We supply loading cells for the flatbed cutting tables of small and middle-sized plate shops. Forklift loading leaves the table idle, so we need an overhead gantry loader on four posts to carry work between the table and a stacking station.

1. Forty a year, at a middle price. Our fabricator has plain machines, which cut at most 900 mm in one setting. On site there are two fitters and a 1 t hoist.
2. Table and stack stand in line beneath it, up to 1.9 m wide and 1.8 m high with their load. Each long side stays open for 4.3 m.
3. It fits a floor area of 7.0 x 3.7 m and stands under 3.5 m high, lifting ram aside.
4. It reaches 4.3 m along and 1.05 m across, at 0.9 m/s. The last 200 mm at each end may be slower.
5. The gripper's maker supplies the lifting ram. Ram, gripper and work weigh 300 kg. We drive it through 1.0 m at 0.6 m/s and hold it when power fails. Its rack is helical, module 3, 10 mm a tooth. Its four size 35 guide blocks (M10 on 82 x 62 mm) sit on two upright faces 320 mm apart, two to a face at 250 mm centres.
6. Positions repeat within 1 mm. Height varies by less than 3 mm over the whole reach.
7. If the control fails at full speed and load, the machine still stops within its own length.
8. Supply is 380 V three-phase, 9 kW, with 6 bar air for the gripper.
9. The hall is dry but dusty, and the cell is fenced. Nobody should climb up daily to grease it.
10. The floor is a 200 mm concrete slab, out of level by up to 15 mm.
11. Moving cables can be changed without disturbing the fixed wiring.

# The design

**What the loads ask for**

The payload is 300 kg. I estimate the carriage at 256 kg and the bridge at 552 kg, so 1,108 kg travels along the runways. With the carriage at one end of the bridge, one runway carries about 680 kg, or 6.7 kN. The other hard case is a runaway into the end stops. At 1 m/s the moving mass holds ½ x 1,108 x 1² = 554 J, and the spinning rotor and gearbox bring it to an estimated 820 J.

**Four posts and deep runways**

A third pair of posts would halve the runway span, but would stand in the open side. Four posts at 2,700 x 5,400 mm leave 2,160 mm between the floor plates across and 4,800 mm along.

The runway then has to be stiff over 5.4 m. A 200 mm square tube, wall 8, sags 2.8 mm under 6.7 kN at mid-span, and its own weight takes it past 3 mm. A 300 x 200 x 8 tube on edge sags FL³/48EI = 1.1 mm, plus about 0.5 mm from its own weight with rail, rack and tray. The bridge is 300 x 200 x 10 and adds 0.1 mm.

The columns are 200 x 200 x 8 tube. Taken as four plain cantilevers, they sway 0.9 mm under the 8.4 kN peak drive force. A 150 mm tube would sway 2.1 mm.

The frame bolts together because of the hoist. A bare runway tube weighs about 345 kg, and about half a tonne with its plates and seats. Square ties join the runways at both ends through slotted plates, which take up the error in width. Each column stands on eight M20 studs, with 17 mm of adjustment down and 37 mm up.

**True rails on untrue tubes**

Welded tube is not straight enough for profile rails. Shimming every rail screw on forty machines a year costs too much fitting time. Instead, 20 mm flat bar is welded on, the beam is stress relieved, and the bar is milled to 12 mm with a 5 mm datum shoulder. The seats come in lengths of 460 to 780 mm, each cut in one setting. Rails and racks are then pushed against the shoulders and screwed down.

Plates are laser-cut S235 and tubes are sawn, so there is no tooling to pay for at this volume. The two trucks under the bridge are milled after welding. The right one has a flank that locates its rail blocks. The left one's flank stands 3 mm clear, so that truck can settle sideways before it is screwed down, and the rails' spacing need not match the bridge exactly.

**One motor for two runways**

A ball screw fails on length: a 40 mm screw 5 m long, clamped at both ends, whips at about 440 rpm, while a 40 mm lead needs 1,350 rpm for 0.9 m/s. Rack and pinion has no such limit.

A motor at each end of the bridge needs a second servo and drive. One motor at one end, with a 35 mm cross shaft, lets the far pinion lag 0.7 mm at rated torque and skews the bridge. A central gearbox with equal shafts gives both pinions the same 0.3 mm of twist under equal loads, so the drive itself does not skew the bridge.

The 3 kW servo gives 9.55 N m, and the gearbox is 15:1. With 30-tooth pinions of 300 mm a turn, speed is 3,000/60/15 x 0.3 = 1.0 m/s. Force is 9.55 x 15 x 0.94/0.0477 = 2.8 kN rated and 8.4 kN peak. Peak gearbox torque is 403 N m against 450 allowed.

Each pinion overhangs its outer bearing by 71 mm. At peak it puts 4.5 kN across the shaft and 1.5 kN along it, which together make 84 MPa of bending at 35 mm diameter and 8.3 kN across that bearing, rated 25.7 kN. Jack screws under the bearings set the mesh. Keyless couplings are clamped last, with both pinions on their driving flanks. The runway racks have their teeth downward, so dust does not settle in them.

**The carriage and the waiting ram**

The carriage runs on two size 35 rails on the bridge's front face. Its plate hangs on the upper blocks' edges, and the seat shoulders lie under the rails, so steel edges carry the weight. The same servo on a 15:1 planetary reducer drives a pinion along a rack on top of the bridge.

The lift needs 300 x 9.81 x 0.0477 = 140 N m at rest. With a 20:1 reducer the servo gives 179 N m rated, and the reducer limits the peak to 500 N m. The 20 N m brake holds 400 N m at the pinion. Speed is 0.75 m/s. The lift mount slides on two dowels, because its mesh can only be set once the ram is in.

Two ribbed cheeks take the ram's guide blocks. At the carriage's peak of about 10 m/s², a load centred 1 m below the upper guide blocks puts 3 kN m on the lower ones: 3,000/0.25/2 = 6 kN on each.

**Stopping without the control**

Three sensors on each travel axis act first. In the end zones the axis may only creep at 0.2 m/s, and an overtravel sensor trips 20 mm before the buffers. Behind them stand hydraulic buffers, four at each end of the runways, two to a runway, and two at each end of the bridge. Strikers 15 mm thick cover the buffer faces and keep the blow off the rail blocks.

Polyurethane buffers of 300 J, 30 mm and 25 kN would hold the bare 820 J of X and the estimated 420 J of Y, but they fail in four ways:
- A full hit yields the surface of a stop angle's foot at its screw holes.
- Four of them put 25 kN on each column 2.36 m up. Even if the runway takes half of that moment, 29.5 kN m over 0.555 m pulls 53 kN on one M16 anchor.
- A Y motor that keeps pushing at peak adds 8.4 kN x 30 mm = 250 J and overruns its two. The overtravel sensors, 20 ms ahead at 1 m/s, are too late to cut it off first.
- The carriage stops at about 60 m/s², while the ram's cheeks and guide blocks are reckoned at 10 m/s².

The hydraulic ones are screwed into the stop angles and take 1,000 J each in 75 mm. With the motor pushing all the way, X brings 820 + 630 = 1,450 J to four and Y 420 + 630 = 1,050 J to two, so 525 J is the most for one. If the force peaks at 1.25 times its mean, it is 24.2 kN in all on X and 17.5 kN on Y. A stop angle then takes 8.8 kN, about a third of what yields it.

The motor's own push cancels 8.4 kN of this within the machine. The rest slows X at 9.6 m/s² and Y at 10.8 m/s², which puts 6.5 kN on each lower guide block of the ram. On X it leaves 15.8 kN for the frame, which is on the safe side, as the slowing rotor's push on the racks takes off another 5.1 kN. With the carriage at one end, a column takes 4.8 kN, or 11.4 kN m as a plain cantilever. Its 5 kN of weight takes off 1.5 kN m, and the rest pulls 18 kN on one anchor. A carriage hit with the bridge at one end pulls about as much across the frame. An M16 stud 135 mm deep, at a bond of 6 N/mm² in cracked concrete, holds 41 kN, or 27 kN with a margin of 1.5.

**Cables, air and grease**

Cables rise inside one column, pass along the runway and end at a connector plate under the chain tray. The chain cables unplug there and change alone. The chains bend at 125 mm radius, ten times the thickest cable. A 10 mm hose brings air to the carriage.

Two electric lubricators of 3 l, one on the bridge and one on the carriage, feed the rail blocks and the felt pinions that grease the racks.

**Assembly and service**

Floor plates are anchored, then columns are levelled, runways bolted on and ties fitted. Racks, rails and stops follow, then the bridge is lowered onto its blocks. The travel shafts, carriage and drives come next. The travel motor goes in last, once the bridge runs freely by hand.

**Check against the brief**

1. Volume, machines and hoist: met. The longest cut in one setting is 800 mm and the heaviest lift is about half a tonne. Price: not costed; parts and hours must be priced before release.
2. Space beneath: met, with 2,160 mm width, 2,025 mm under the lowest moving part and 4,800 mm open sides. This leaves out the ram: its maker must still confirm that gripper and work, when raised, clear the 1.8 m.
3. Envelope: met, about 6.33 x 3.33 m and 3.18 m high, including the chain's overhanging end.
4. Reach and speed: met, 4.69 x 1.07 m between the overtravel sensors, at 1.0 m/s.
5. Lift: met for drive and holding, with 1.2 m of stroke; missed for a second hold. One brake alone holds the load, so nobody may stand under it. A spring-closed, air-opened clamp on the ram's guide rail must back it up, with its holding force and room still to be worked out.
6. Height: 1.7 mm by calculation, to be tested. Repeatability: to be tested; tooth play is 0.2 mm, and joints between seat lengths depend on careful resetting at the mill.
7. Stopping: by sensors and brakes, to be tested; on the buffers alone, met by calculation, within 75 mm and with 18 of 27 kN on a floor anchor. One weak spot is left. If the motor keeps pushing at peak, the slowing rotor pushes too, and the X gearbox sees (8.4 + 5.1) x 47.7 = 644 N m against 450 allowed, the Y reducer about 550 against 500. Both are checked after any hit, and the stops with them, but that doesn't cure the overload. It stays open until a gearbox that allows 644 N m and a reducer that allows 550 N m are chosen, or torque limiters are put behind the motors. The lift's buffers belong on the ram, and their energy and stroke are still to be settled with its maker.
8. Supply: air met, with a coupling on the carriage; power not yet shown, even with the motors held to 7 kW together. Three 3 kW motors at full power together leave nothing of the 9 kW for losses, and one travel motor at peak force and full speed already takes 8.4 x 1.0/0.94 = 8.9 kW. So the control eases the travel axes' acceleration to keep the joint output within 7 kW. With 15% lost in motors and drives, and 0.24 kW for the 24 V supply, that draws 8.5 kW. It still lets X and Y reach 0.9 m/s within 200 mm while the ram rises at 0.6 m/s, which takes 3.2 + 1.6 + 1.9 = 6.7 kW before guide friction. The 15% is an estimate, and just above 20% the draw passes 9 kW, so losses and friction must be worked out from the makers' data. The cabinet with drives and safety controller is still to be designed.
9. Dust and greasing: to be tested. The racks run open, and need covers if dust wears them in the test. The lubricators spare the daily climb; how long their 3 l last is still to be worked out from the feed rate.
10. Floor: met for levelling; for the anchors see 7.
11. Cables: met.

The whole machine is estimated at 3.0 t.

**Open points**

Not yet in the model that follows:
- Ram clamp: holds up the machine's release.
- Stronger X gearbox and Y reducer, or torque limiters: hold it up too.
- Cabinet, with the safety controller and the 7 kW limit on the motors: can follow, but the machine can't run without it.

design.py (build123d, millimetres) builds the pieces and their assembly, and ends with product, the parts list, where each made piece names the folder of its shop programs. Its other words: bodies: what moves as one, the first standing still; joins: how the copies of a body hold; joints: a tree, each at 0 in the pose drawn; stops: copies that meet at the end of a range; couples: gears, screws, belts and cables; cables: drawn only; order: each copy with the way it comes from, and how far; show: about six seconds of the product at work; stands: false if it is held, hung or bolted down; mounted: what a wall, door or bench holds; carries: the load of its use; yearly: how many are made in a year; spec: the ratings, loads, sizes and flows of such a product; drives: what moves each axis; tools: tool points with their payload; unit: two parts of one bought reducer or screw; tolerances: datums, sizes and fits that matter, by piece. Part 1 of 4:

FILE: design.py
"""Four-post gantry loader. The X axis (bridge) runs along y, the Y axis (carriage) along x; the lift drive waits for its ram."""

import math

from build123d import *


# Stock and shop standards
PLATE, RIB, SHEET, TRAY_SHEET = 20, 12, 5, 2
STOCK = 5  # milled off a plate's seat after welding and stress relief
SAW_HOLE = 76.5  # one hole saw for lifting and cable holes
PITCH = {4: 0.7, 6: 1, 8: 1.25, 10: 1.5, 12: 1.75, 14: 2, 16: 2, 20: 2.5}
CORE = {4: 3.3, 6: 5, 8: 6.8, 10: 8.5, 12: 10.2, 14: 12, 16: 14, 20: 17.5}
CLEAR = {4: 4.5, 6: 6.6, 8: 9, 10: 11, 12: 13.5, 16: 18, 20: 22}
COUNTERBORE = {6: (11, 6.5), 8: (15, 9), 10: (18, 11)}  # across, deep
CAP_HEAD = {4: (7, 3), 6: (10, 5), 8: (13, 6), 10: (16, 8), 12: (18, 10), 14: (21, 12), 16: (24, 14)}  # ISO 4762: across, key
NUT = {6: (10, 5.2), 10: (16, 8.4), 12: (18, 10.8), 16: (24, 14.8), 20: (30, 18)}  # ISO 4032: across flats, high
WASHER = {8: (8.4, 16, 1.6), 10: (10.5, 20, 2), 12: (13, 24, 2.5), 14: (15, 28, 2.5), 16: (17, 30, 3)}  # ISO 7089
SERRATED_WASHER = (6.4, 11, 0.7)  # DIN 6798 A, pressed flat
DOWEL_D, DOWEL_L, DOWEL_SLOT = 10, 40, 18  # ISO 2338 m6
DOWEL_GRIP, DOWEL_SLIP = 0.02, 0.03  # reamed under in the piece that holds it, over in the piece that comes off


def grid(dx, dy, x=0, y=0):
    """The four corners of a dx by dy pattern about (x, y)."""
    return [(x + i * dx / 2, y + j * dy / 2) for i in (-1, 1) for j in (-1, 1)]


def row(pitch, count):
    return [(k - (count - 1) / 2) * pitch for k in range(count)]


# Columns
SPAN, BAY = 2700, 5400
FLOOR_W, FLOOR_L = 540, 600
ANCHORS, ANCHOR_TOP = [(230, -255), (-230, 255)], 55
FOOT, FOOT_Z, STUD_GRID, STUD_L = 400, 65, 155, 140
JAM_NUT = 10  # ISO 4035, locks each stud in the floor plate
STUDS = [(x, y) for x in row(STUD_GRID, 3) for y in row(STUD_GRID, 3) if x or y]
COLUMN, COLUMN_L = 200, 1860
COLUMN_WALL = 8
GUSSET_T, GUSSET_GAP = 15, 140
TALL_GUSSET, SHORT_GUSSET = (90, 300, 15, 15, 10), (90, 210, 25, 15, 10)  # base, height, top flat, toe, snipe
CAP_W, CAP_L = 400, 460
CAP_WAY = 90  # for the cables and their grommet
CAP_BOLTS = grid(320, 220)
CAP_Z = FOOT_Z + PLATE + COLUMN_L
PANEL_W, PANEL_H, PANEL_Z, PANEL_SCREWS = 150, 270, 475, grid(124, 244)  # behind the first column, from the tube's foot
PANEL_SOCKETS = [(0, y) for y in row(130, 2)]  # power, signal; the air goes between them
SOCKET_SCREWS, SOCKET_CUT_OUT, SOCKET_FLANGE = grid(103, 32), (86, 35), 4  # size 16B bulkhead housing
SOCKET_BODY, SOCKET_INSERT, SOCKET_H, HOOD_H = (93, 43), (83, 33, 8), 29, 46
BULKHEAD_D, BULKHEAD_L, BULKHEAD_WAY = 16, 20, 22  # push-in air fitting: thread, length each way, hole in the wall
COLUMN_EARTH_Z, CABINET_EARTH_X, GLAND_REACH, GLAND_PITCH, GLAND_THREAD = 660, 50, 110, 1.5, 8

# Runways and ties
BEAM_W, BEAM_H, RUNWAY_L = 200, 300, 5820
RUNWAY_WALL = 8
SOLE_Z = CAP_Z + PLATE
RUNWAY_Z = SOLE_Z + PLATE + BEAM_H / 2
RUNWAY_TOP = RUNWAY_Z + BEAM_H / 2
OVERHANG = (RUNWAY_L - BAY) / 2
END_BASE, END_TOE, END_W, END_H, END_WAIST, END_CORNER = 390, 8, 220, 320, 205, 32
SOLE_GUSSET = (98, 200, 6, 8, 18)
SLEEVE_D, SLEEVE_WALL, SLEEVE_Y = 76.1, 5, 710
GROMMET_BORE, GROMMET_LIP = 62, 3
HAND_HOLE, COVER_W, COVER_SCREWS = 92, 116, grid(88, 88)  # where the cables turn from the column into the runway
RUNWAY_EARTH_Y = 190  # each side of the runway's connector plate
LEVELLER, LEVELLER_L = (160, -205), 60  # jacking screw in the first sole, from the column's axis
TIE, TIE_WALL, TIE_L = 100, 5, 2910
TIE_PLATE_W, TIE_PLATE_H, TIE_PLATE_T, TIE_SLOT = 200, 260, 15, 34
TIE_BOLTS = grid(120, 210)
TIE_RIB, TIE_RIB_T = (60, 65, 8, 8, 12), 10
VENT = 6

# Profile rail and flanged block, size 35
RAIL_W, RAIL_H, RAIL_WAIST, RAIL_PITCH, RAIL_HEAD, RAIL_SINK = 34, 29, 25, 80, 14, 12
BLOCK_H, BLOCK_GAP, BLOCK_W, BLOCK_BODY, BLOCK_FLANGE, BLOCK_L, BLOCK_STEEL = 48, 7.5, 100, 68, 18, 112.4, 80
BLOCK_HOLES = grid(62, 82)
X_RAIL_L, Y_RAIL_L = 5600, 2120
X_RAIL_HOLES, Y_RAIL_HOLES = row(RAIL_PITCH, 70), row(RAIL_PITCH, 27)
RAIL_CAP_T, RAIL_CAP_GRIP = 3.5, 0.04
X_RAIL_X = 1310

# Helical rack and pinion, module 3, 10 mm a tooth
MODULE, TOOTH_PITCH, PRESSURE, BACKLASH = 3, 10, 20, 0.2
HELIX = math.acos(math.pi * MODULE / TOOTH_PITCH)
TRANSVERSE = math.atan(math.tan(math.radians(PRESSURE)) / math.cos(HELIX))
RACK, RACK_L, RACK_HOLE_Y, RACK_SCREW_PITCH = 29, 970, 9, 125
RACK_PITCH_Y = RACK - MODULE
X_RACK_L, Y_RACK_L = 6 * RACK_L, 2 * RACK_L
PINION_TEETH, FELT_TEETH = 30, 18
PINION_R, FELT_R = (teeth * TOOTH_PITCH / (2 * math.pi) for teeth in (PINION_TEETH, FELT_TEETH))
FACE, FACE_GAP, PINION_L, HUB_D = 30, 1, 60, 80
SHAFT_D, LEAD_IN, END_GAP = 35, 1, 1
CLAMPING_D, CLAMPING_Z, CLAMPING_SCREWS = 60, (7, 52), 8  # keyless clamping set 35 x 60, sunk in the pinion's bore
FELT_BORE, FELT_STANDOFF, FELT_THREAD = 12, 15, 12

# Seats of rails and racks: flat bar, welded on and then milled to a face and a datum shoulder
SEAT_BAR, SEAT_T, SHOULDER = 20, 12, 5
RAIL_SEAT, RACK_SEAT = (50, 8, RAIL_W / 2), (30, 9, RACK_HOLE_Y)  # width, the shoulder's width, screws from the shoulder; the rack's ends short of the pinion's tips
X_SEAT_HOLES, Y_SEAT_HOLES, RACK_SEAT_HOLES = row(RAIL_PITCH, 10), row(RAIL_PITCH, 9), row(RACK_SCREW_PITCH, 4)
X_SEAT_L, Y_SEAT_L, RACK_SEAT_L = 780, 700, 460  # in lengths that one program of the mill spans
X_SEATS, Y_SEATS = (row(RAIL_PITCH * len(seat), len(rail) // len(seat)) for rail, seat in ((X_RAIL_HOLES, X_SEAT_HOLES), (Y_RAIL_HOLES, Y_SEAT_HOLES)))
X_RACK_SEATS, Y_RACK_SEATS = ([x + s for x in row(RACK_L, length // RACK_L) for s in row(RACK_SCREW_PITCH * len(RACK_SEAT_HOLES), 2)] for length in (X_RACK_L, Y_RACK_L))
X_RACK_HOLES, Y_RACK_HOLES = ([x + s for x in seats for s in RACK_SEAT_HOLES] for seats in (X_RACK_SEATS, Y_RACK_SEATS))
RACK_PIN_D, RACK_PIN_L = 8, 40  # one in each seat, so two in each length of rack

# Stops. At 1 m/s, with rotor and load, X brings 820 J to four hydraulic buffers and Y 420 J to two; a motor that keeps pushing adds 630 J. Each takes 1,000 J in 75 mm.
STOP_LEG, STOP_W, STOP_T, STOP_HOLE, STOP_SCREWS = 100, 70, 20, 62, [(-20, 36), (20, 36)]
BUFFER_D, BUFFER_PITCH, BUFFER_L, BUFFER_BODY, BUFFER_FORCE = 45, 1.5, 110, 145, 9000  # the length counts from the stop's face
BUFFER_ROD, BUFFER_BUTTON, BUFFER_NUT = 16, (40, 25), (55, 10)  # button: across, high; lock nut: across flats, high
STOP_PITCH = 110
PAD_W, PAD_L, PAD_T = 180, 90, 15
CLEAT_W, CLEAT_H = 15, 25  # a Y stop's toe bears on a cleat, an X stop's on the runway's end plate
X_STOP_Y, Y_STOP_X = RUNWAY_L / 2 - STOP_LEG, 1080
STRIKER_W, STRIKER_T, STRIKER_SCREWS, STRIKER_THREAD = 66, 15, [(-12, -7), (12, -7)], 18  # covers both buffers' faces and shields the rail blocks
STRIKER_Z = PAD_T + STOP_HOLE - SEAT_T - BLOCK_H  # the buffers' axes over the rail blocks' faces

# Sensors. On the brake alone, 50 ms late, X stops from 1 m/s in 180 mm and Y in 117; from 0.2 m/s both stop in 15.
X_ZONE, Y_ZONE, OVERTRAVEL = 200, 130, 20  # where the end-zone and overtravel sensors trip, before the buffers
DOG_W, DOG_H, DOG_END = 20, 10, 15
DOG_L, ZONE_DOG_L = 130, 300  # each stays under its sensor to the end of the buffers' stroke
SENSOR_L, SENSOR_PLUG, SENSOR_GAP = 80, 25, 2
X_SENSORS = [(1370, -170), (1370, 170), (1396, -200)]  # two overtravel, one end-zone and reference, on the right truck
Y_SENSORS = [(-375, 40), (375, 40), (-335, 14)]  # on the top plate


def dog_middles(sensors, travel, before, length):
    """Where the dogs of both ends lie, for sensors that stand so far along the axis."""
    return [along + side * (travel - before + length / 2) for side, along in zip((-1, 1), sensors)]


def dog_screws(length):
    return row(length - 2 * DOG_END, 2)


# Bridge: y counts from its middle
BRIDGE_Y, CARRIAGE_X = 410, 30  # where the two slides stand
BRIDGE_L, BRIDGE_CAP_T, BRIDGE_HOLES = 2860, 10, (-500, 500)
BRIDGE_WALL = 10
TRUCK_W, TRUCK_L, TRUCK_T, TRUCK_X, X_BLOCKS = 220, 640, PLATE, 1330, (-260, 260)
TRUCK_FLANK, TRUCK_FLOAT = X_RAIL_X - TRUCK_X + BLOCK_W / 2, 3  # the right truck's flank is its blocks' datum; the left one's stands clear
TRUCK_CLAMPS = [(65, y) for y in (-280, -130, 130, 280)]  # holes for the mill's fixture
TRUCK_GUSSET, TRUCK_GUSSET_X = (215, 195, 10, 12, 22), (-90, 90)
X_RAIL_Z = RUNWAY_TOP + SEAT_T
BRIDGE_BOTTOM = X_RAIL_Z + BLOCK_H + TRUCK_T
BRIDGE_Z, BRIDGE_TOP = BRIDGE_BOTTOM + BEAM_H / 2, BRIDGE_BOTTOM + BEAM_H
Y_RAIL_Z, Y_BLOCKS = (-100, 100), (-340, 340)
Y_RACK_Y = -65  # the rack's back
GUARD_Y, GUARD_H = -75, 45  # the strip before the rack
X_TRAVEL = X_STOP_Y - BUFFER_L - STRIKER_T - TRUCK_L / 2  # each way from the middle
X_DOGS = [(X_SENSORS[0][0], y) for y in dog_middles([y for _, y in X_SENSORS[:2]], X_TRAVEL, OVERTRAVEL, DOG_L)]
X_ZONE_DOGS = [(X_SENSORS[2][0], y) for y in dog_middles([X_SENSORS[2][1]] * 2, X_TRAVEL, X_ZONE, ZONE_DOG_L)]
BRIDGE_EARTH_X, BRIDGE_EARTH_Z = (1070, 1025), 60  # in the rear wall

# Travel drive behind the bridge
LINE_Z = 2170
X_RACK_Z = LINE_Z + PINION_R + RACK_PITCH_Y  # the rack's back
X_PINION_X = SPAN / 2 - BEAM_W / 2 - SEAT_T - FACE_GAP  # the pinion's free face
PILLOW_BLOCK_H = 47.6  # shaft height
PILLOW_BLOCK_L = 167  # length of the foot
PILLOW_BLOCK_A = 48  # width of the foot
PILLOW_BLOCK_E = 127  # bolt spacing
PILLOW_BLOCK_HOLE = 17  # bolt slot width
PILLOW_BLOCK_SLOT = 21  # bolt slot length
PILLOW_BLOCK_G = 18  # foot thickness at the bolts
PILLOW_BLOCK_TOP = 93  # height in all
PILLOW_BLOCK_BODY = 33  # width of the housing round the bearing
PILLOW_BLOCK_BORE = 35  # shaft diameter
PILLOW_BLOCK_SEAT = 72  # ball seat of the insert
PILLOW_BLOCK_B = 42.9  # inner ring's length
PILLOW_BLOCK_SHORT = 17.5  # inner ring from the middle to its short end
PILLOW_BLOCK_BO = 20  # insert's outer ring width
PILLOW_BLOCK_RIM = 46.1  # inner ring's outside
PILLOW_BLOCK_GRUB = 8  # two grub screws, 120 degrees apart
PILLOW_BLOCK_KEY = 4  # hexagon key for them
PILLOW_BLOCK_END = 6  # grub screws from the long end
GRUB_L = 6
LINE_Y = BEAM_W / 2 + PLATE + PILLOW_BLOCK_H
HANGER_W, HANGER_X, HANGER_BELOW, HANGER_ABOVE, PILLOW_GAP = 150, 1105, 115, 330, 92
HANGER_HOLES = grid(PILLOW_GAP, 129)
HANGER_GUSSET = (140, 180, 15, 15, 22)
CENTRE_HANGER_W, CENTRE_HANGER_BELOW, CENTRE_GUSSET_X = 250, 145, 116
CENTRE_PINS = grid(200, 230)
GEARBOX_W, GEARBOX_D, GEARBOX_H, GEARBOX_TOP, GEARBOX_OFFSET, GEARBOX_STUB = 240, 170, 210, 165, 25, 210
GEARBOX_SCREWS = grid(115, 170)
COUPLING_D, COUPLING_L, COUPLING_SLIT, SHAFT_GAP = 82, 110, 2, 44  # disc couplings; their keyless hubs set the two pinions in step
COUPLING_CAP_L, COUPLING_SCREWS, COUPLING_SEAT, DISC_PACK = 34, (-27, 27), 14, (74, 6)
COUPLING_CAPS = row(COUPLING_L - COUPLING_CAP_L, 2)
LINE_SHAFT_L = 662  # two line shafts join the gearbox to the pinions, so that the bridge can travel
SHAFT_COLLAR_D, CENTRE_HOLE = 44, 6
SHAFT_COLLAR_L = X_PINION_X - PINION_L - (HANGER_X + PILLOW_GAP / 2 + PILLOW_BLOCK_SHORT)
PINION_SHAFT_END = X_PINION_X - GEARBOX_STUB - LINE_SHAFT_L - 2 * SHAFT_GAP  # from the pinion's free face
FELT_Y, FELT_ARM_W, FELT_ARM_T, FELT_ARM_DROPS = 60, 36, 12, (60, 100)
HANGER_GUSSET_X = X_PINION_X - FACE - FELT_STANDOFF - FELT_ARM_T - RIB / 2 - HANGER_X  # the outer one carries the felt arm
FELT_DROP = BRIDGE_BOTTOM - (LINE_Z + PINION_R - FELT_R)

# Servo, 130 flange, and planetary reducer, 142 frame
MOTOR, MOTOR_L, MOTOR_FLANGE, MOTOR_PILOT, MOTOR_SHAFT, MOTOR_SHAFT_L = 130, 245, 12, 110, 22, 55
MOTOR_SCREWS = grid(*[145 / math.sqrt(2)] * 2)
MOTOR_SOCKETS, SOCKET_L, PLUG_L = (165, 215), 20, 62  # M23 power and encoder connectors
REDUCER, REDUCER_L, REDUCER_PILOT, REDUCER_NOSE = 142, 150, 130, 30
REDUCER_SCREWS = grid(*[165 / math.sqrt(2)] * 2)
TRAVEL_RATIO, LIFT_RATIO, EFFICIENCY = 15, 20, 0.94
MOTOR_RPM, MOTOR_RATED, MOTOR_PEAK = 3000, 9.55, 28.6

# Jacks that set each mesh and take its separating force
JACK_L, JACK_W, JACK_Z, JACK_SCREWS, JACK_THREAD = 70, 25, 11, (-24, 24), 12
JACK_REACH, JACK_SCREW_L, PILLOW_JACK_L = 28, 60, 45  # from the block's middle to what it pushes; bolt; set screw under a pillow block
PILLOW_JACKS = [(x, JACK_W / 2 - HANGER_BELOW) for x in (-39, 39)]

# Carriage: x counts from its middle, y from the bridge's
CARRIAGE_W, CARRIAGE_H, CARRIAGE_T = 800, 490, 25
BLOCK_SUNK, CHEEK_SUNK, POCKET_PLAY, POCKET_CORNER = 3, 1, 4, 8  # milled seats
CARRIAGE_FRONT = CARRIAGE_T - BLOCK_SUNK  # from the rail blocks' faces
CARRIAGE_BACK = -BEAM_W / 2 - SEAT_T - BLOCK_H + BLOCK_SUNK
BLOCK_POCKET = (140, BLOCK_W + POCKET_PLAY)
BLOCK_POCKETS = [(x + math.copysign(10, x), z - POCKET_PLAY / 2 * (z > 0)) for x in Y_BLOCKS for z in Y_RAIL_Z]  # open at the sides; the upper flanks rest on the upper blocks
Y_TRAVEL = Y_STOP_X - BUFFER_L - STRIKER_T - CARRIAGE_W / 2
Y_DOGS = [(x, Y_SENSORS[0][1]) for x in dog_middles([x for x, _ in Y_SENSORS[:2]], Y_TRAVEL, OVERTRAVEL, DOG_L)]
Y_ZONE_DOGS = [(x, Y_SENSORS[2][1]) for x in dog_middles([Y_SENSORS[2][0]] * 2, Y_TRAVEL, Y_ZONE, ZONE_DOG_L)]
CARRIAGE_EARTH, AIR_COUPLING, AIR_COUPLING_H = (-215, 60), (-195, 15), 45  # in the top plate
TOP_T, TOP_L = 25, 310
TOP_Z = BRIDGE_TOP + SEAT_T + FACE_GAP + PINION_L + REDUCER_NOSE - PLATE
CARRIAGE_TOP = TOP_Z - BRIDGE_Z - 1  # the cut edge stays under the lift mount and the shelf
WINDOW_W, WINDOW_H, WINDOW_Z = 320, 245, -36
CARRIAGE_HOLES = [(x, -20) for x in Y_BLOCKS]
TOP_SCREWS, TOP_DOWELS, TOP_THREAD = (-315, -150, -50, 50, 150, 315), (-380, 380), 24
DOWEL_DEPTH = DOWEL_L / 2 + 3
NOTCH_X, NOTCH_W, NOTCH_L = 200, 40, 20  # way for the grease lines
CHEEK_W, CHEEK_L, CHEEK_H, CHEEK_Z, CHEEK_CORNER = 120, 410, 140, -39, 40
CHEEK_X = (WINDOW_W + CHEEK_W) / 2
CHEEK_SCREWS = [(x, y) for x in (-13, 32) for y in row(185, 3)]
CHEEK_DOWELS = [(10, -135), (10, 135)]
CHEEK_POCKET, CHEEK_POCKETS = (CHEEK_W + 6, CHEEK_L + 6), [(side * CHEEK_X, CHEEK_Z) for side in (-1, 1)]
CHEEK_RIB, CHEEK_RIB_Y = (95, 110, 12, 12, 10), (-75, 75)
RAM_BLOCKS = [(x + bx, y + 73) for bx in (-125, 125) for x, y in BLOCK_HOLES]  # for the ram's size 35 blocks
Y_DRIVE_X, Y_DRIVE_Y, Y_DRIVE_HOLE, Y_FELT_X = 213, Y_RACK_Y + RACK_PITCH_Y + PINION_R, 125, 335
DRIVE_PLATE_L, DRIVE_PLATE_W, DRIVE_SLOT, DRIVE_SCREWS = 200, 150, 27, grid(172, 90)
DRIVE_JACK = (Y_DRIVE_X, Y_DRIVE_Y + DRIVE_PLATE_W / 2 + JACK_REACH)
MOUNT_X, MOUNT_Y, MOUNT_W, MOUNT_H, MOUNT_FOOT, MOUNT_RISE = -40, -170, 290, 330, 150, 180
MOUNT_SCREWS, MOUNT_SLOT, MOUNT_DOWELS = grid(200, 64, y=98), 21, [(-50, 98), (50, 98)]  # the mount slides on two dowels toward the ram's rack
MOUNT_JACK = (MOUNT_X - MOUNT_W / 2 - JACK_REACH, -60)
MOUNT_HOLES = [(95 * math.cos(k * math.pi / 3), 95 * math.sin(k * math.pi / 3)) for k in range(6)]
LIFT_SENSORS, LIFT_SENSOR_PROUD = [(x, -110) for x in row(85, 3)], 25  # reference, top and bottom; the ram carries the lift's buffers and the dogs, of which the outer two pass beside the pinion
GREASE_COUPLING_X, GREASE_COUPLING_H, GREASE_COUPLING_THREAD = 128, 22, 8  # on the mount's top edge
MOUNT_RIB, MOUNT_RIB_X = (130, 250, 20, 15, 10), (-130, 130)
SHELF_W, SHELF_L, SHELF_T, SHELF_X, SHELF_Y = 180, 200, 10, -305, -200
SHELF_SCREWS, SHELF_HOLES = [(-50, 75), (50, 75)], [(-35, -60), (35, -60)]

# Lubricators, manifolds and distribution boxes
PUMP_W, PUMP_L, PUMP_LID, PUMP_LID_Z, PUMP_Y = 235, 185, 45, 205, -95
PUMP_HEAD, PUMP_DISPLAY = (125, 105, 110), (85, 55)
TANK_D, TANK_Z, PUMP_BASE_D, PUMP_BASE_Z = 180, 60, 135, 20
PUMP_SCREWS = [(x, PUMP_LID_Z + PUMP_LID / 2) for x in (-50, 50)]
PUMP_BRACKET_W, PUMP_BRACKET_H, PUMP_BRACKET_FOOT = 140, 250, 50
PUMP_BRACKET_SCREWS = [(-45, -30), (45, -30)]
BRIDGE_PUMP, CARRIAGE_PUMP = (1345, 70), (315, -100)
BAR_L, BAR_H, BAR_SCREWS = 130, 22, (-55, 55)  # manifold and distribution box
NIPPLES, NIPPLE_H, PORTS, PORT_H, GLAND_L = row(14, 7), 12, [(x, y) for y in row(24, 2) for x in row(24, 4)], 22, 15
BRIDGE_MANIFOLD, BRIDGE_BOX = (1150, -40), (1140, 40)
CARRIAGE_MANIFOLD, CARRIAGE_BOX = (175, -100), (-40, 90)
GREASE_D = 4
CLIP_W, CLIP_T, CLIP_REACH, CLIP_LINES = 12, 1, 14, row(GREASE_D, 3)  # the reach counts from the screw to the middle line
LINE_CLIPS = [(x, 60) for x in row(400, 6)]  # keep the left truck's grease lines down on the bridge, clear of the Y pinion

# Energy chains and their trays
CHAIN_W, CHAIN_H, CHAIN_R, CHAIN_SIDE, CHAIN_BAR, CHAIN_END_T, BEND_LINKS = 130, 64, 125, 10, (16, 5), 4, 5
LINK = 2 * CHAIN_R * math.sin(math.pi / (2 * BEND_LINKS))
CHAIN_SCREWS = (-35, 35)
CHAIN_PIN, SEPARATOR = 16, 2
CHAIN_FILL = {  # side by side, from the chain's inner edge
    "earth": 5, "air": 10, "inner separator": SEPARATOR, "bridge trunk": 8, "X encoder": 8, "carriage trunk": 8, "lift encoder": 8, "Y encoder": 8,
    "outer separator": SEPARATOR, "X power": 12, "lift power": 12, "Y power": 12,
}
LANE_GAP = (CHAIN_W - 2 * CHAIN_SIDE - sum(CHAIN_FILL.values())) / (len(CHAIN_FILL) + 1)
LANES = {name: CHAIN_SIDE - CHAIN_W / 2 + sum(list(CHAIN_FILL.values())[:k]) + (k + 1) * LANE_GAP + d / 2 for k, (name, d) in enumerate(CHAIN_FILL.items())}
X_CHAIN_LINKS, Y_CHAIN_LINKS = (62, 15), (11, 6)  # lying and upper run
TAIL_LINKS, TAIL_RISE = 8, 8  # the last spare links stand up by so many degrees
CLAMP_X, CLAMP_GAP = 22, 12.4  # strain relief in each fixed link
X_FIXED_LINK, X_FEED_PIN = 38, 41  # counted from the bend; the spare links overhang the tray
ARM_W, ARM_T, ARM_L, ARM_MIDDLE = 80, 15, 255, 160
TRAY_W, TRAY_SCREWS, TRAY_SLOT, TRAY_GAP = 190, (-77, 77), 14, 4
X_TRAY_PITCH, X_TRAY_WALLS, X_TRAY_Z, X_TRAY_ARMS = 1940, (50, 150), 2225, (-860, 860)
X_TRAY_L, X_TRAYS = X_TRAY_PITCH - TRAY_GAP, row(X_TRAY_PITCH, 3)
Y_TRAY_L, Y_TRAY_WALLS, Y_TRAY_Z, Y_TRAY_ARMS = 2000, (135, 135), 2640, row(580, 4)
X_CHAIN_X, Y_CHAIN_Y = SPAN / 2 + BEAM_W / 2 + ARM_MIDDLE, BEAM_W / 2 + ARM_MIDDLE
X_CHAIN_Z, Y_CHAIN_Z = (z + TRAY_SHEET + CHAIN_H / 2 + CHAIN_R for z in (X_TRAY_Z, Y_TRAY_Z))  # the bend's middle
TOW_W, X_TOW_L, X_TOW_H, Y_TOW_X, Y_TOW_FOOT = 120, 240, 90, -300, 65
X_TOW_Z, X_TOW_SCREWS = X_CHAIN_Z + CHAIN_R + CHAIN_H / 2, [(-35, 65), (35, 65)]
Y_TOW_Y = CARRIAGE_BACK + TOP_L - SHEET  # the upright's front face
Y_TOW_H, Y_TOW_L = Y_CHAIN_Z + CHAIN_R - CHAIN_H / 2 - TOP_Z, Y_CHAIN_Y + 70 - Y_TOW_Y
Y_TOW_SCREWS = [(-35, -40), (35, -40)]
X_BEND_Y = BRIDGE_Y + (X_CHAIN_LINKS[1] - 0.5) * LINK
Y_BEND_X = CARRIAGE_X + Y_TOW_X - (Y_CHAIN_LINKS[1] - 0.5) * LINK
X_ANCHOR_Y, Y_ANCHOR_X = X_BEND_Y - (X_FIXED_LINK + 0.5) * LINK, Y_BEND_X + (Y_CHAIN_LINKS[0] - 0.5) * LINK
FEED_Y = round(X_BEND_Y - X_FEED_PIN * LINK)  # the cables rise between the crossbars
TRAY_WINDOW, X_WINDOW, Y_WINDOW = (180, 100), FEED_Y + X_TRAY_PITCH, 440  # its size, and its place in each tray
WINDOW_CORNER, TRIM = 8, 2

# Cable deck from the X chain to the Y tray, and cable rest on the carriage
CABLE_CLAMP, CABLE_CLAMP_SCREWS = (140, 20, 24), (-63, 63)
DECK_ARMS, DECK_LEG_W, DECK_CLAMPS_X, DECK_CLAMP_Y = (1140, 1380), 160, (1220, 1480), 30
REST_X, REST_W, REST_CLAMP_Y, REST_SCREWS = 65, 40, 305, [(0, -50), (0, -25)]
REST_H, REST_L = Y_CHAIN_Z + CHAIN_R - CABLE_CLAMP[2] / 2 - TOP_Z, REST_CLAMP_Y + 75 - Y_TOW_Y

# Folded sheet: the corners (y, z) of the line through its middle
X_TRAY_FOLD, Y_TRAY_FOLD = ([(side * (TRAY_W - TRAY_SHEET) / 2, z) for side, z in ((-1, near), (-1, TRAY_SHEET / 2), (1, TRAY_SHEET / 2), (1, far))] for near, far in (X_TRAY_WALLS, Y_TRAY_WALLS))
X_TOW_FOLD = [(SHEET / 2, X_TOW_H), (SHEET / 2, SHEET / 2), (X_TOW_L, SHEET / 2)]
Y_TOW_FOLD, REST_FOLD = ([(-Y_TOW_FOOT, SHEET / 2), (SHEET / 2, SHEET / 2), (SHEET / 2, h - SHEET / 2), (reach, h - SHEET / 2)] for h, reach in ((Y_TOW_H, Y_TOW_L), (REST_H, REST_L)))
PUMP_BRACKET_FOLD = [(-PUMP_BRACKET_FOOT, SHEET / 2), (SHEET / 2, SHEET / 2), (SHEET / 2, PUMP_BRACKET_H)]

# Hole patterns that follow from the above
PANEL_THREADS = [(x, y + dy) for _, y in PANEL_SOCKETS for x, dy in SOCKET_SCREWS]
END_HOLES = [(x, y + BEAM_H / 2) for x, y in TIE_BOLTS]
ARM_HOLES = [(ARM_MIDDLE + s, 0) for s in TRAY_SCREWS]
TRUCK_HOLES = [(X_RAIL_X - TRUCK_X + y, by + x) for by in X_BLOCKS for x, y in BLOCK_HOLES]
TRUCK_SENSORS = [(x - TRUCK_X, y) for x, y in X_SENSORS]
PAD_HOLES = [(middle + x, y - STOP_LEG / 2) for middle in row(STOP_PITCH, 2) for x, y in STOP_SCREWS]
HANGER_JACK_HOLES = [(x + s, y) for x, y in PILLOW_JACKS for s in JACK_SCREWS]
RUNWAY_DOG_HOLES = [(x - SPAN / 2, y + s) for dogs, length in ((X_DOGS, DOG_L), (X_ZONE_DOGS, ZONE_DOG_L)) for x, y in dogs for s in dog_screws(length)]
BRIDGE_M6 = [(x + s, y) for dogs, length in ((Y_DOGS, DOG_L), (Y_ZONE_DOGS, ZONE_DOG_L)) for x, y in dogs for s in dog_screws(length)]
BRIDGE_M6 += [(x + s, y) for x, y in (BRIDGE_MANIFOLD, BRIDGE_BOX) for s in BAR_SCREWS] + LINE_CLIPS
BRIDGE_M8 = [(BRIDGE_PUMP[0] + x, BRIDGE_PUMP[1] + y) for x, y in PUMP_BRACKET_SCREWS]
BRIDGE_CAP_HOLES = [(x, X_TOW_Z + z - BRIDGE_Z) for x, z in X_TOW_SCREWS]
CARRIAGE_BLOCK_HOLES = [(bx + x, z + y) for bx in Y_BLOCKS for z in Y_RAIL_Z for x, y in BLOCK_HOLES]
CARRIAGE_CHEEK_HOLES, CARRIAGE_CHEEK_DOWELS = ([(side * (CHEEK_X + x), CHEEK_Z + y) for side in (1, -1) for x, y in points] for points in (CHEEK_SCREWS, CHEEK_DOWELS))
CARRIAGE_JOINT_HOLES, CARRIAGE_JOINT_DOWELS = ([(x, TOP_Z - TOP_T / 2 - BRIDGE_Z) for x in stations] for stations in (TOP_SCREWS, TOP_DOWELS))
Y_FELT_Y = Y_RACK_Y + RACK_PITCH_Y + FELT_R
TOP_TAPPED = {
    6: [(x + s, y) for x, y in (CARRIAGE_MANIFOLD, CARRIAGE_BOX) for s in BAR_SCREWS],
    8: [(px + x, py + y) for (px, py), holes in [
        (CARRIAGE_PUMP, PUMP_BRACKET_SCREWS), ((SHELF_X, SHELF_Y), SHELF_SCREWS), ((Y_TOW_X, Y_TOW_Y), Y_TOW_SCREWS), ((REST_X, Y_TOW_Y), REST_SCREWS),
        (DRIVE_JACK, [(s, 0) for s in JACK_SCREWS]), (MOUNT_JACK, [(0, s) for s in JACK_SCREWS]),
    ] for x, y in holes] + [CARRIAGE_EARTH],
    10: [(Y_DRIVE_X + x, Y_DRIVE_Y + y) for x, y in DRIVE_SCREWS] + [(Y_FELT_X, Y_FELT_Y)],
    12: [(MOUNT_X + x, MOUNT_Y + y) for x, y in MOUNT_SCREWS] + [AIR_COUPLING],
}
TOP_MOUNT_DOWELS = [(MOUNT_X + x, MOUNT_Y + y) for x, y in MOUNT_DOWELS]
FELT_ARM_HOLES = [(0, FELT_DROP - drop) for drop in FELT_ARM_DROPS]
HANGER_GUSSET_HOLES = [(BEAM_W / 2 - FELT_Y, drop) for drop in FELT_ARM_DROPS]
X_TRAY_SLOTS, Y_TRAY_SLOTS = ([(x, y) for x in arms for y in TRAY_SCREWS] for arms in (X_TRAY_ARMS, Y_TRAY_ARMS))
DECK_SLOTS = [(x, Y_CHAIN_Y + y) for x in DECK_ARMS for y in TRAY_SCREWS]
DECK_HOLES = [(x, Y_CHAIN_Y + s) for x in DECK_CLAMPS_X for s in CABLE_CLAMP_SCREWS] + [(X_CHAIN_X + s, DECK_CLAMP_Y) for s in CABLE_CLAMP_SCREWS]

X, Y, Z = Vector(1, 0, 0), Vector(0, 1, 0), Vector(0, 0, 1)
ON, UNDER = (Align.CENTER, Align.CENTER, Align.MIN), (Align.CENTER, Align.CENTER, Align.MAX)


def at(x, y, z, up=Z, along=None):
    """A place whose own z points up and whose own x points along."""
    return Plane((x, y, z), x_dir=along or (Y if abs(up.X) > 0.5 else X), z_dir=up).location


def on(frames, points, z=0.0, up=Z):
    """The points (x, y) at height z in each of the frames."""
    return [frame * at(x, y, z, up) for frame in frames for x, y in points]


# Holes in the walls of tubes and angles: each place's z points out of the metal
COLUMN_PANEL, RUNWAY_PANEL = at(0, COLUMN / 2, PANEL_Z, Y, -X), at(BEAM_W / 2, FEED_Y, 0, X, Z)
COLUMN_EARTHS = [at(x, COLUMN / 2, COLUMN_EARTH_Z, Y, Z) for x in (0, CABINET_EARTH_X)]  # the lead to the runway; the cabinet's lead
RUNWAY_EARTHS = [at(BEAM_W / 2, FEED_Y + side * RUNWAY_EARTH_Y, 0, X, way) for side, way in ((-1, -Y), (1, Z))]  # from the column; to the bridge
COLUMN_GLAND, RUNWAY_GLAND = (earths[0] * Pos(GLAND_REACH, 0) for earths in (COLUMN_EARTHS, RUNWAY_EARTHS))
HAND_HOLE_PLACE = at(BEAM_W / 2, -BAY / 2, 0, X)
BRIDGE_EARTHS = [at(x, BEAM_W / 2, BRIDGE_EARTH_Z, Y, Z) for x in BRIDGE_EARTH_X]
SLEEVE_PLACES = [at(side * BEAM_W / 2, y, 0, X * side) for side in (-1, 1) for y in (-SLEEVE_Y, SLEEVE_Y)]
COLUMN_WAYS = [at(0, y, -BEAM_H / 2, -Z) for y in (-BAY / 2, BAY / 2)]  # vent and cable way
RUNWAY_DOG_PLACES = [at(x, y, BEAM_H / 2) for x, y in RUNWAY_DOG_HOLES]
TIE_VENTS = [at(0, 0, -TIE / 2, -Z)]
BRIDGE_WAYS = [at(x, side * BEAM_W / 2, 0, Y * side) for side in (-1, 1) for x in BRIDGE_HOLES]
BRIDGE_TAPPED = {6: [at(x, y, BEAM_H / 2) for x, y in BRIDGE_M6], 8: [at(x, y, BEAM_H / 2) for x, y in BRIDGE_M8] + BRIDGE_EARTHS}
STOP_SCREW_PLACES, BUFFER_PLACE = [at(x, y, STOP_T) for x, y in STOP_SCREWS], at(0, 0, STOP_HOLE, -Y)
TRUCK_STRIKERS = [at(SPAN / 2 - TRUCK_X, side * TRUCK_L / 2, STRIKER_Z, Y * side, -X * side) for side in (-1, 1)]
CARRIAGE_STRIKERS = [at(side * CARRIAGE_W / 2, 0, STRIKER_Z, X * side, Y * side) for side in (-1, 1)]
GREASE_COUPLING_PLACE = at(GREASE_COUPLING_X, MOUNT_H - MOUNT_RISE, PLATE / 2, Y)
TOP_SCREW_PLACES, TOP_DOWEL_PLACES = ([at(x, CARRIAGE_BACK, TOP_T / 2, -Y) for x in stations] for stations in (TOP_SCREWS, TOP_DOWELS))


# ---------------------------------------------------------------- features that several pieces share


def holes(points, d):
    """Through holes along z."""
    with Locations(*points):
        Hole(d / 2)


def wall_holes(places, d, wall):
    with Locations(*places):
        Hole(d / 2, wall + 1)


def blind_hole(d, depth):
    """Down from the current places, with the drill's point."""
    Cylinder(d / 2, depth, align=UNDER, mode=Mode.SUBTRACT)
    with Locations((0, 0, -depth)):
        Cone(0, d / 2, 0.3 * d, align=UNDER, mode=Mode.SUBTRACT)


def blind_thread(d, depth):
    Cylinder(d / 2, depth, align=UNDER, mode=Mode.SUBTRACT)
    blind_hole(CORE[d], depth + 3 * PITCH[d])


def tube_section(w, h, wall, plane=Plane.XY):
    with BuildSketch(plane) as section:
        RectangleRounded(w, h, 2 * wall)
        RectangleRounded(w - 2 * wall, h - 2 * wall, wall, mode=Mode.SUBTRACT)
    return section.sketch


def outline(points, plane=Plane.XY):
    with BuildSketch(plane) as sketch:
        with BuildLine():
            Polyline(*points, close=True)
        make_face()
    return sketch.sketch


def turned(steps, play=0.0, end_play=0.0):
    """The half section of a stepped shaft along z; steps are (diameter, from, to)."""
    with BuildSketch(Plane.XZ) as section:
        for d, low, high in steps:
            with Locations((0, low - end_play)):
                Rectangle((d + play) / 2, high - low + 2 * end_play, align=Align.MIN)
    return section.sketch


def slots(points, length, width, rotation=0):
    """Through slots along z."""
    with BuildSketch() as outlines:
        with Locations(*points):
            SlotOverall(length, width, rotation=rotation)
    extrude(outlines.sketch, amount=2 * PLATE, both=True, mode=Mode.SUBTRACT)


def dowel_seats(points, rotation=0):
    """A round hole and a slot that points at it, so that the dowels' spacing doesn't count."""
    holes(points[:1], DOWEL_D + DOWEL_SLIP)
    slots(points[1:], DOWEL_SLOT, DOWEL_D + DOWEL_SLIP, rotation)


def pockets(points, size, z, depth):
    with BuildSketch(Plane.XY.offset(z)) as outlines:
        with Locations(*points):
            RectangleRounded(*size, POCKET_CORNER)
    extrude(outlines.sketch, amount=depth, mode=Mode.SUBTRACT)


def striker_threads(strikers):
    with Locations(*on(strikers, STRIKER_SCREWS)):
        blind_thread(8, STRIKER_THREAD)


def service_holes(panel, earths, gland, wall):
    """A tube's openings for a connector plate, two earth screws and the earth lead's gland."""
    wall_holes(on([panel], PANEL_SOCKETS), SAW_HOLE, wall)
    wall_holes([panel], BULKHEAD_WAY, wall)
    wall_holes(on([panel], PANEL_SCREWS), 6, wall)
    wall_holes(earths, 8, wall)
    wall_holes([gland], 12, wall)


def gusset(size, thickness, drilled=()):
    """x runs out along the base, y up the wall; the snipe clears the weld in the corner."""
    base, height, flat, toe, snipe = size
    with BuildPart() as rib:
        extrude(outline([(snipe, 0), (base, 0), (base, toe), (flat, height), (0, height), (0, snipe)]), amount=thickness / 2, both=True)
        if drilled:
            holes(drilled, CLEAR[8])
    return rib.part


def seat(length, section, stations):
    """Along x; the datum shoulder's flank is y = 0."""
    width, land, screws = section
    profile = [(-land, 0), (width - land, 0), (width - land, SEAT_T), (0, SEAT_T), (0, SEAT_T + SHOULDER), (-land, SEAT_T + SHOULDER)]
    with BuildPart() as bar:
        extrude(outline(profile, Plane.YZ), amount=length / 2, both=True)
        holes([(x, screws) for x in stations], 8)  # the drill runs on into the tube's wall, which is drawn whole
    return bar.part


def bent_section(corners, thickness, plane):
    """Sheet folded along a line through its middle, to an inner radius of one thickness."""
    with BuildSketch(plane) as section:
        with BuildLine():
            FilletPolyline(*corners, radius=1.5 * thickness)
        trace(line_width=thickness)
    return section.sketch


def helical_teeth(teeth, backlash):
    """Left-hand involute teeth from z = 0 to FACE; one is centred on +x at half the face."""
    pitch_r = teeth * TOOTH_PITCH / (2 * math.pi)
    base_r, root_r, tip_r = pitch_r * math.cos(TRANSVERSE), pitch_r - 1.25 * MODULE, pitch_r + MODULE
    twist = -FACE * math.tan(HELIX) / pitch_r
    involute = lambda angle: math.tan(angle) - angle
    half = lambda r: (TOOTH_PITCH / 2 - backlash) / (2 * pitch_r) + involute(TRANSVERSE) - involute(math.acos(min(base_r / r, 1)))
    point = lambda r, angle: (r * math.cos(angle - twist / 2), r * math.sin(angle - twist / 2))
    radii = [root_r + (tip_r - root_r) * k / 6 for k in range(7)]
    step = 2 * math.pi / teeth
    with BuildSketch() as section:
        with BuildLine():
            for middle in (k * step for k in range(teeth)):
                Spline(*[point(r, middle - half(r)) for r in radii])
                RadiusArc(point(tip_r, middle - half(tip_r)), point(tip_r, middle + half(tip_r)), -tip_r)
                Spline(*[point(r, middle + half(r)) for r in radii[::-1]])
                RadiusArc(point(root_r, middle + half(root_r)), point(root_r, middle + step - half(root_r)), -root_r)
        make_face()
    with BuildPart() as wheel:
        loft([Pos(0, 0, FACE * k / 3) * Rot(0, 0, math.degrees(twist) * k / 3) * section.face() for k in range(4)])
    return wheel.part


def reducer_seat():
    """Pilot bore and sunk screws for a 142 frame reducer that bears on z = 0."""
    holes([(0, 0)], REDUCER_PILOT)
    with Locations(*[(x, y, PLATE) for x, y in REDUCER_SCREWS]):
        CounterBoreHole(CLEAR[10] / 2, COUNTERBORE[10][0] / 2, COUNTERBORE[10][1])


# ---------------------------------------------------------------- columns


def make_floor_plate():
    with BuildPart() as plate:
        with BuildSketch():
            RectangleRounded(FLOOR_W, FLOOR_L, 20)
        extrude(amount=PLATE)
        holes(ANCHORS, PLATE)
        holes(STUDS, 20)
    return plate.part


def make_foot():
    with BuildPart() as plate:
        with BuildSketch():
            RectangleRounded(FOOT, FOOT, 15)
        extrude(amount=PLATE)
        holes(STUDS, CLEAR[20])
        holes([(0, 0)], SAW_HOLE)  # drain
    return plate.part


def make_column_tube():
    with BuildPart() as tube:
        extrude(tube_section(COLUMN, COLUMN, COLUMN_WALL), amount=COLUMN_L)
    return tube.part


def make_cable_column_tube():
    with BuildPart() as tube:
        add(make_column_tube())
        service_holes(COLUMN_PANEL, COLUMN_EARTHS, COLUMN_GLAND, COLUMN_WALL)
    return tube.part


def make_connector_plate():
    """Comes off with both connectors, so that they are wired outside the tube."""
    with BuildPart() as plate:
        with BuildSketch():
            RectangleRounded(PANEL_W, PANEL_H, 8)
            with Locations(*PANEL_SOCKETS):
                RectangleRounded(*SOCKET_CUT_OUT, 3, mode=Mode.SUBTRACT)
        extrude(amount=SHEET)
        holes(PANEL_SCREWS, CLEAR[6])
        holes(PANEL_THREADS, 4)
        holes([(0, 0)], BULKHEAD_D)
    return plate.part


def make_tall_gusset():
    return gusset(TALL_GUSSET, GUSSET_T)


def make_short_gusset():
    return gusset(SHORT_GUSSET, GUSSET_T)


def make_cap():
    """Also the runway's sole, which is bolted to it."""
    with BuildPart() as plate:
        with BuildSketch():
            RectangleRounded(CAP_W, CAP_L, 5)
        extrude(amount=PLATE)
        holes(CAP_BOLTS, PLATE)
        holes([(0, 0)], CAP_WAY)
    return plate.part


# ---------------------------------------------------------------- runways and ties


def make_runway_tube():
    """Along y; +x is the outer side."""
    with BuildPart() as tube:
        extrude(tube_section(BEAM_W, BEAM_H, RUNWAY_WALL, Plane.XZ), amount=RUNWAY_L / 2, both=True)
        wall_holes(SLEEVE_PLACES + COLUMN_WAYS, SAW_HOLE, RUNWAY_WALL)
    return tube.part


def make_cable_runway_tube():
    with BuildPart() as tube:
        add(make_runway_tube())
        service_holes(RUNWAY_PANEL, RUNWAY_EARTHS, RUNWAY_GLAND, RUNWAY_WALL)
        wall_holes([HAND_HOLE_PLACE], HAND_HOLE, RUNWAY_WALL)
        wall_holes(RUNWAY_DOG_PLACES + on([HAND_HOLE_PLACE], COVER_SCREWS), 6, RUNWAY_WALL)
    return tube.part


def make_hand_hole_cover():
    with BuildPart() as cover:
        with BuildSketch():
            RectangleRounded(COVER_W, COVER_W, 10)
        extrude(amount=SHEET)
        holes(COVER_SCREWS, CLEAR[6])
    return cover.part


def make_tapped_sole():
    with BuildPart() as plate:
        add(make_cap())
        holes([LEVELLER], 16)
    return plate.part


def make_end_plate():
    """Stands on the sole."""
    side = [(END_BASE / 2, 0), (END_BASE / 2, END_TOE), (END_W / 2, END_WAIST), (END_W / 2, END_H - END_CORNER), (END_W / 2 - END_CORNER, END_H)]
    with BuildPart() as plate:
        extrude(outline(side + [(-x, y) for x, y in side[::-1]]), amount=PLATE)
        holes(END_HOLES, 16)
    return plate.part


def make_sole_gusset():
    return gusset(SOLE_GUSSET, RIB)


def make_lifting_sleeve():
    with BuildPart() as sleeve:
        Cylinder(SLEEVE_D / 2, BEAM_W)
        Hole(SLEEVE_D / 2 - SLEEVE_WALL)
    return sleeve.part


def make_x_rail_seat():
    return seat(X_SEAT_L, RAIL_SEAT, X_SEAT_HOLES)


def make_rack_seat():
    with BuildPart() as bar:
        add(seat(RACK_SEAT_L, RACK_SEAT, RACK_SEAT_HOLES))
        holes([(0, RACK_HOLE_Y)], RACK_PIN_D - DOWEL_GRIP)  # reamed through the rack, once that is set
    return bar.part


def make_stop_pad():
    with BuildPart() as pad:
        Box(PAD_W, PAD_L, PAD_T, align=ON)
        holes(PAD_HOLES, 12)  # the drill runs on into the tube's wall, which is drawn whole
    return pad.part


def make_tray_arm():
    with BuildPart() as arm:
        Box(ARM_L, ARM_W, ARM_T, align=(Align.MIN, Align.CENTER, Align.MAX))
        holes(ARM_HOLES, 6)
    return arm.part


def make_tie_tube():
    with BuildPart() as tube:
        extrude(tube_section(TIE, TIE, TIE_WALL, Plane.YZ), amount=TIE_L / 2, both=True)
        wall_holes(TIE_VENTS, VENT, TIE_WALL)
    return tube.part


def make_tie_plate():
    with BuildPart() as plate:
        with BuildSketch():
            RectangleRounded(TIE_PLATE_W, TIE_PLATE_H, 15)
            with Locations(*TIE_BOLTS):
                SlotOverall(TIE_SLOT, CLEAR[16], mode=Mode.SUBTRACT)
        extrude(amount=TIE_PLATE_T)
    return plate.part


def make_tie_rib():
    return gusset(TIE_RIB, TIE_RIB_T)


def make_tie_cap():
    with BuildPart() as cap:
        with BuildSketch():
            RectangleRounded(TIE - 4, TIE - 4, 2 * TIE_WALL - 2)  # stands back for the corner weld
        extrude(amount=SHEET)
    return cap.part

def make_stop_angle():
    """The heel lies on the x axis; the buffer stands on the -y face."""
    with BuildPart() as angle:
        section = [(0, 0), (STOP_LEG, 0), (STOP_LEG, STOP_T), (STOP_T, STOP_T), (STOP_T, STOP_LEG), (0, STOP_LEG)]
        extrude(outline(section, Plane.YZ), amount=STOP_W / 2, both=True)
        wall_holes(STOP_SCREW_PLACES, CLEAR[12], STOP_T)
        wall_holes([BUFFER_PLACE], BUFFER_D, STOP_T)
    return angle.part


def make_striker():
    with BuildPart() as plate:
        with BuildSketch():
            SlotCenterToCenter(STOP_PITCH, STRIKER_W)
        extrude(amount=STRIKER_T)
        holes(STRIKER_SCREWS, CLEAR[8])
    return plate.part


def dog(length):
    """Low enough for the Y pinion to pass over it."""
    with BuildPart() as bar:
        Box(length, DOG_W, DOG_H, align=ON)
        with Locations(*[(x, 0, DOG_H) for x in dog_screws(length)]):
            CounterBoreHole(CLEAR[6] / 2, COUNTERBORE[6][0] / 2, COUNTERBORE[6][1])
    return bar.part


def make_dog():
    return dog(DOG_L)


def make_zone_dog():
    return dog(ZONE_DOG_L)


def tray(length, fold, arm_screws, anchor, window):
    """A channel along x."""
    with BuildPart() as channel:
        extrude(bent_section(fold, TRAY_SHEET, Plane.YZ), amount=length / 2, both=True)
        with BuildSketch():
            with Locations(*arm_screws):
                SlotOverall(TRAY_SLOT, CLEAR[6])
            with Locations(*[(anchor, y) for y in CHAIN_SCREWS]):
                Circle(CLEAR[6] / 2)
            with Locations((window, 0)):
                RectangleRounded(*TRAY_WINDOW, WINDOW_CORNER)
        extrude(amount=TRAY_SHEET, mode=Mode.SUBTRACT)
    return channel.part


def make_x_tray():
    return tray(X_TRAY_L, X_TRAY_FOLD, X_TRAY_SLOTS, X_ANCHOR_Y + X_TRAY_PITCH, X_WINDOW)


# ---------------------------------------------------------------- bridge


def make_bridge_tube():
    with BuildPart() as tube:
        extrude(tube_section(BEAM_W, BEAM_H, BRIDGE_WALL, Plane.YZ), amount=BRIDGE_L / 2, both=True)
        wall_holes(BRIDGE_WAYS, SAW_HOLE, BRIDGE_WALL)
        for d, places in BRIDGE_TAPPED.items():
            wall_holes(places, d, BRIDGE_WALL)
    return tube.part


def make_bridge_cap():
    """Closes the right end and carries the X tow arm; the left end stays open."""
    with BuildPart() as cap:
        with BuildSketch():
            RectangleRounded(BEAM_W - 8, BEAM_H - 8, 2 * BRIDGE_WALL - 4)  # stands back for the corner weld
        extrude(amount=BRIDGE_CAP_T)
        holes(BRIDGE_CAP_HOLES, 8)
    return cap.part


def truck(flank):
    """The rail blocks bear on z = 0, in a rebate that is milled on the welded bridge; +x is the outer side."""
    with BuildPart() as plate:
        with BuildSketch(Plane.XY.offset(-STOCK)):
            RectangleRounded(TRUCK_W, TRUCK_L, 8)
        extrude(amount=STOCK + TRUCK_T)
        with Locations((flank, 0)):
            Box(TRUCK_W, TRUCK_L, STOCK, align=(Align.MAX, Align.CENTER, Align.MAX), mode=Mode.SUBTRACT)
        holes(TRUCK_HOLES, CLEAR[10])
        holes(TRUCK_CLAMPS, CLEAR[8])
        striker_threads(TRUCK_STRIKERS)
    return plate.part


def make_truck():
    with BuildPart() as plate:
        add(truck(TRUCK_FLANK))
        holes(TRUCK_SENSORS, 12)
    return plate.part


def make_floating_truck():
    return truck(TRUCK_FLANK + TRUCK_FLOAT)


def make_truck_gusset():
    return gusset(TRUCK_GUSSET, RIB)


def make_y_rail_seat():
    return seat(Y_SEAT_L, RAIL_SEAT, Y_SEAT_HOLES)


def make_rack_guard():
    with BuildPart() as strip:
        Box(Y_RACK_L, GUARD_H, SHEET, align=(Align.CENTER, Align.MIN, Align.MIN))
    return strip.part


def make_stop_cleat():
    with BuildPart() as bar:
        Box(PAD_W, CLEAT_W, CLEAT_H, align=(Align.CENTER, Align.MIN, Align.MIN))
    return bar.part


def make_bearing_hanger():
    """The origin lies level with the line shaft."""
    with BuildPart() as plate:
        with BuildSketch():
            with Locations((0, (HANGER_ABOVE - HANGER_BELOW) / 2)):
                RectangleRounded(HANGER_W, HANGER_ABOVE + HANGER_BELOW, 12)
        extrude(amount=PLATE)
        holes(HANGER_HOLES, 14)
        with Locations(*[(x, y, PLATE) for x, y in HANGER_JACK_HOLES]):
            blind_thread(8, JACK_THREAD)
    return plate.part


def make_gearbox_hanger():
    with BuildPart() as plate:
        with BuildSketch() as blank:
            with Locations((0, -CENTRE_HANGER_BELOW)):
                Rectangle(CENTRE_HANGER_W, CENTRE_HANGER_BELOW + BRIDGE_BOTTOM - LINE_Z, align=(Align.CENTER, Align.MIN))
            fillet(blank.vertices().group_by(Axis.Y)[0], 12)
        extrude(amount=PLATE)
        holes(GEARBOX_SCREWS, CLEAR[16])
        holes(CENTRE_PINS[::2], 8)
    return plate.part


def make_hanger_gusset():
    return gusset(HANGER_GUSSET, RIB, HANGER_GUSSET_HOLES)


def make_felt_arm():
    """The origin lies on the felt pinion's axis."""
    top = FELT_ARM_HOLES[0][1]
    with BuildPart() as arm:
        with BuildSketch():
            with Locations((0, top / 2)):
                SlotCenterToCenter(top, FELT_ARM_W, rotation=90)
        extrude(amount=FELT_ARM_T)
        holes([(0, 0)], 10)
        holes(FELT_ARM_HOLES, 8)
    return arm.part


def make_pinion_shaft():
    """z = 0 is the pinion's free face."""
    with BuildPart() as shaft:
        revolve(turned([(SHAFT_D, END_GAP, PINION_SHAFT_END), (SHAFT_COLLAR_D, PINION_L, PINION_L + SHAFT_COLLAR_L)]), Axis.Z)
        ends = shaft.edges().filter_by(GeomType.CIRCLE).sort_by(Axis.Z)
        chamfer([ends[0], ends[-1]], LEAD_IN)
        with Locations(at(0, 0, END_GAP, -Z), at(0, 0, PINION_SHAFT_END)):
            Cone(0, CENTRE_HOLE * math.tan(math.radians(30)), CENTRE_HOLE, align=UNDER, mode=Mode.SUBTRACT)
    return shaft.part


def make_line_shaft():
    with BuildPart() as shaft:
        Cylinder(SHAFT_D / 2, LINE_SHAFT_L)
    return shaft.part


def make_y_tray():
    return tray(Y_TRAY_L, Y_TRAY_FOLD, Y_TRAY_SLOTS, Y_ANCHOR_X, Y_WINDOW)


def make_cable_deck():
    """From the bridge's middle; its leg reaches forward over the X tow arm."""
    left, right, leg = Y_TRAY_L / 2 + TRAY_GAP, X_CHAIN_X + DECK_LEG_W / 2, X_CHAIN_X - DECK_LEG_W / 2
    near, far = (Y_CHAIN_Y + y for y in row(TRAY_W, 2))
    with BuildPart() as deck:
        with BuildSketch() as blank:
            add(outline([(left, near), (leg, near), (leg, 0), (right, 0), (right, far), (left, far)]))
            fillet(blank.vertices(), 10)
        extrude(amount=SHEET)
        slots(DECK_SLOTS, TRAY_SLOT, CLEAR[6])
        holes(DECK_HOLES, CLEAR[6])
    return deck.part


def make_x_tow_arm():
    """Screwed to the bridge's end at y = 0; the chain hangs under z = 0."""
    with BuildPart() as arm:
        extrude(bent_section(X_TOW_FOLD, SHEET, Plane.YZ), amount=TOW_W / 2, both=True)
        holes([(0, X_CHAIN_X - BRIDGE_L / 2 - BRIDGE_CAP_T + s) for s in CHAIN_SCREWS], CLEAR[6])
        wall_holes([at(x, 0, z, -Y) for x, z in X_TOW_SCREWS], CLEAR[8], SHEET)
    return arm.part


def make_lubricator_bracket():
    """The lubricator bears on y = 0, above the foot."""
    with BuildPart() as bracket:
        extrude(bent_section(PUMP_BRACKET_FOLD, SHEET, Plane.YZ), amount=PUMP_BRACKET_W / 2, both=True)
        holes(PUMP_BRACKET_SCREWS, CLEAR[8])
        wall_holes([at(x, 0, z, -Y) for x, z in PUMP_SCREWS], CLEAR[8], SHEET)
    return bracket.part


# ---------------------------------------------------------------- carriage


def carriage_blank():
    with BuildSketch() as blank:
        with Locations((0, CARRIAGE_TOP - CARRIAGE_H / 2)):
            RectangleRounded(CARRIAGE_W, CARRIAGE_H, 5)
        with Locations((0, WINDOW_Z)):
            RectangleRounded(WINDOW_W, WINDOW_H, 12, mode=Mode.SUBTRACT)
    return blank.sketch


def make_carriage_plate():
    """z = 0 lies on the rail blocks; the origin is level with the bridge's middle."""
    with BuildPart() as plate:
        extrude(Pos(0, 0, -BLOCK_SUNK) * carriage_blank(), amount=CARRIAGE_T)
        pockets(BLOCK_POCKETS, BLOCK_POCKET, 0, -BLOCK_SUNK)
        pockets(CHEEK_POCKETS, CHEEK_POCKET, CARRIAGE_FRONT, -CHEEK_SUNK)
        with Locations(*[(x, y, CARRIAGE_FRONT) for x, y in CARRIAGE_BLOCK_HOLES]):
            CounterBoreHole(CLEAR[10] / 2, COUNTERBORE[10][0] / 2, COUNTERBORE[10][1])
        holes(CARRIAGE_CHEEK_HOLES, 12)
        holes(CARRIAGE_CHEEK_DOWELS, DOWEL_D - DOWEL_GRIP)
        holes(CARRIAGE_HOLES, CLEAR[8])
        holes(CARRIAGE_JOINT_HOLES, CLEAR[10])
        dowel_seats(CARRIAGE_JOINT_DOWELS)
        striker_threads(CARRIAGE_STRIKERS)
    return plate.part
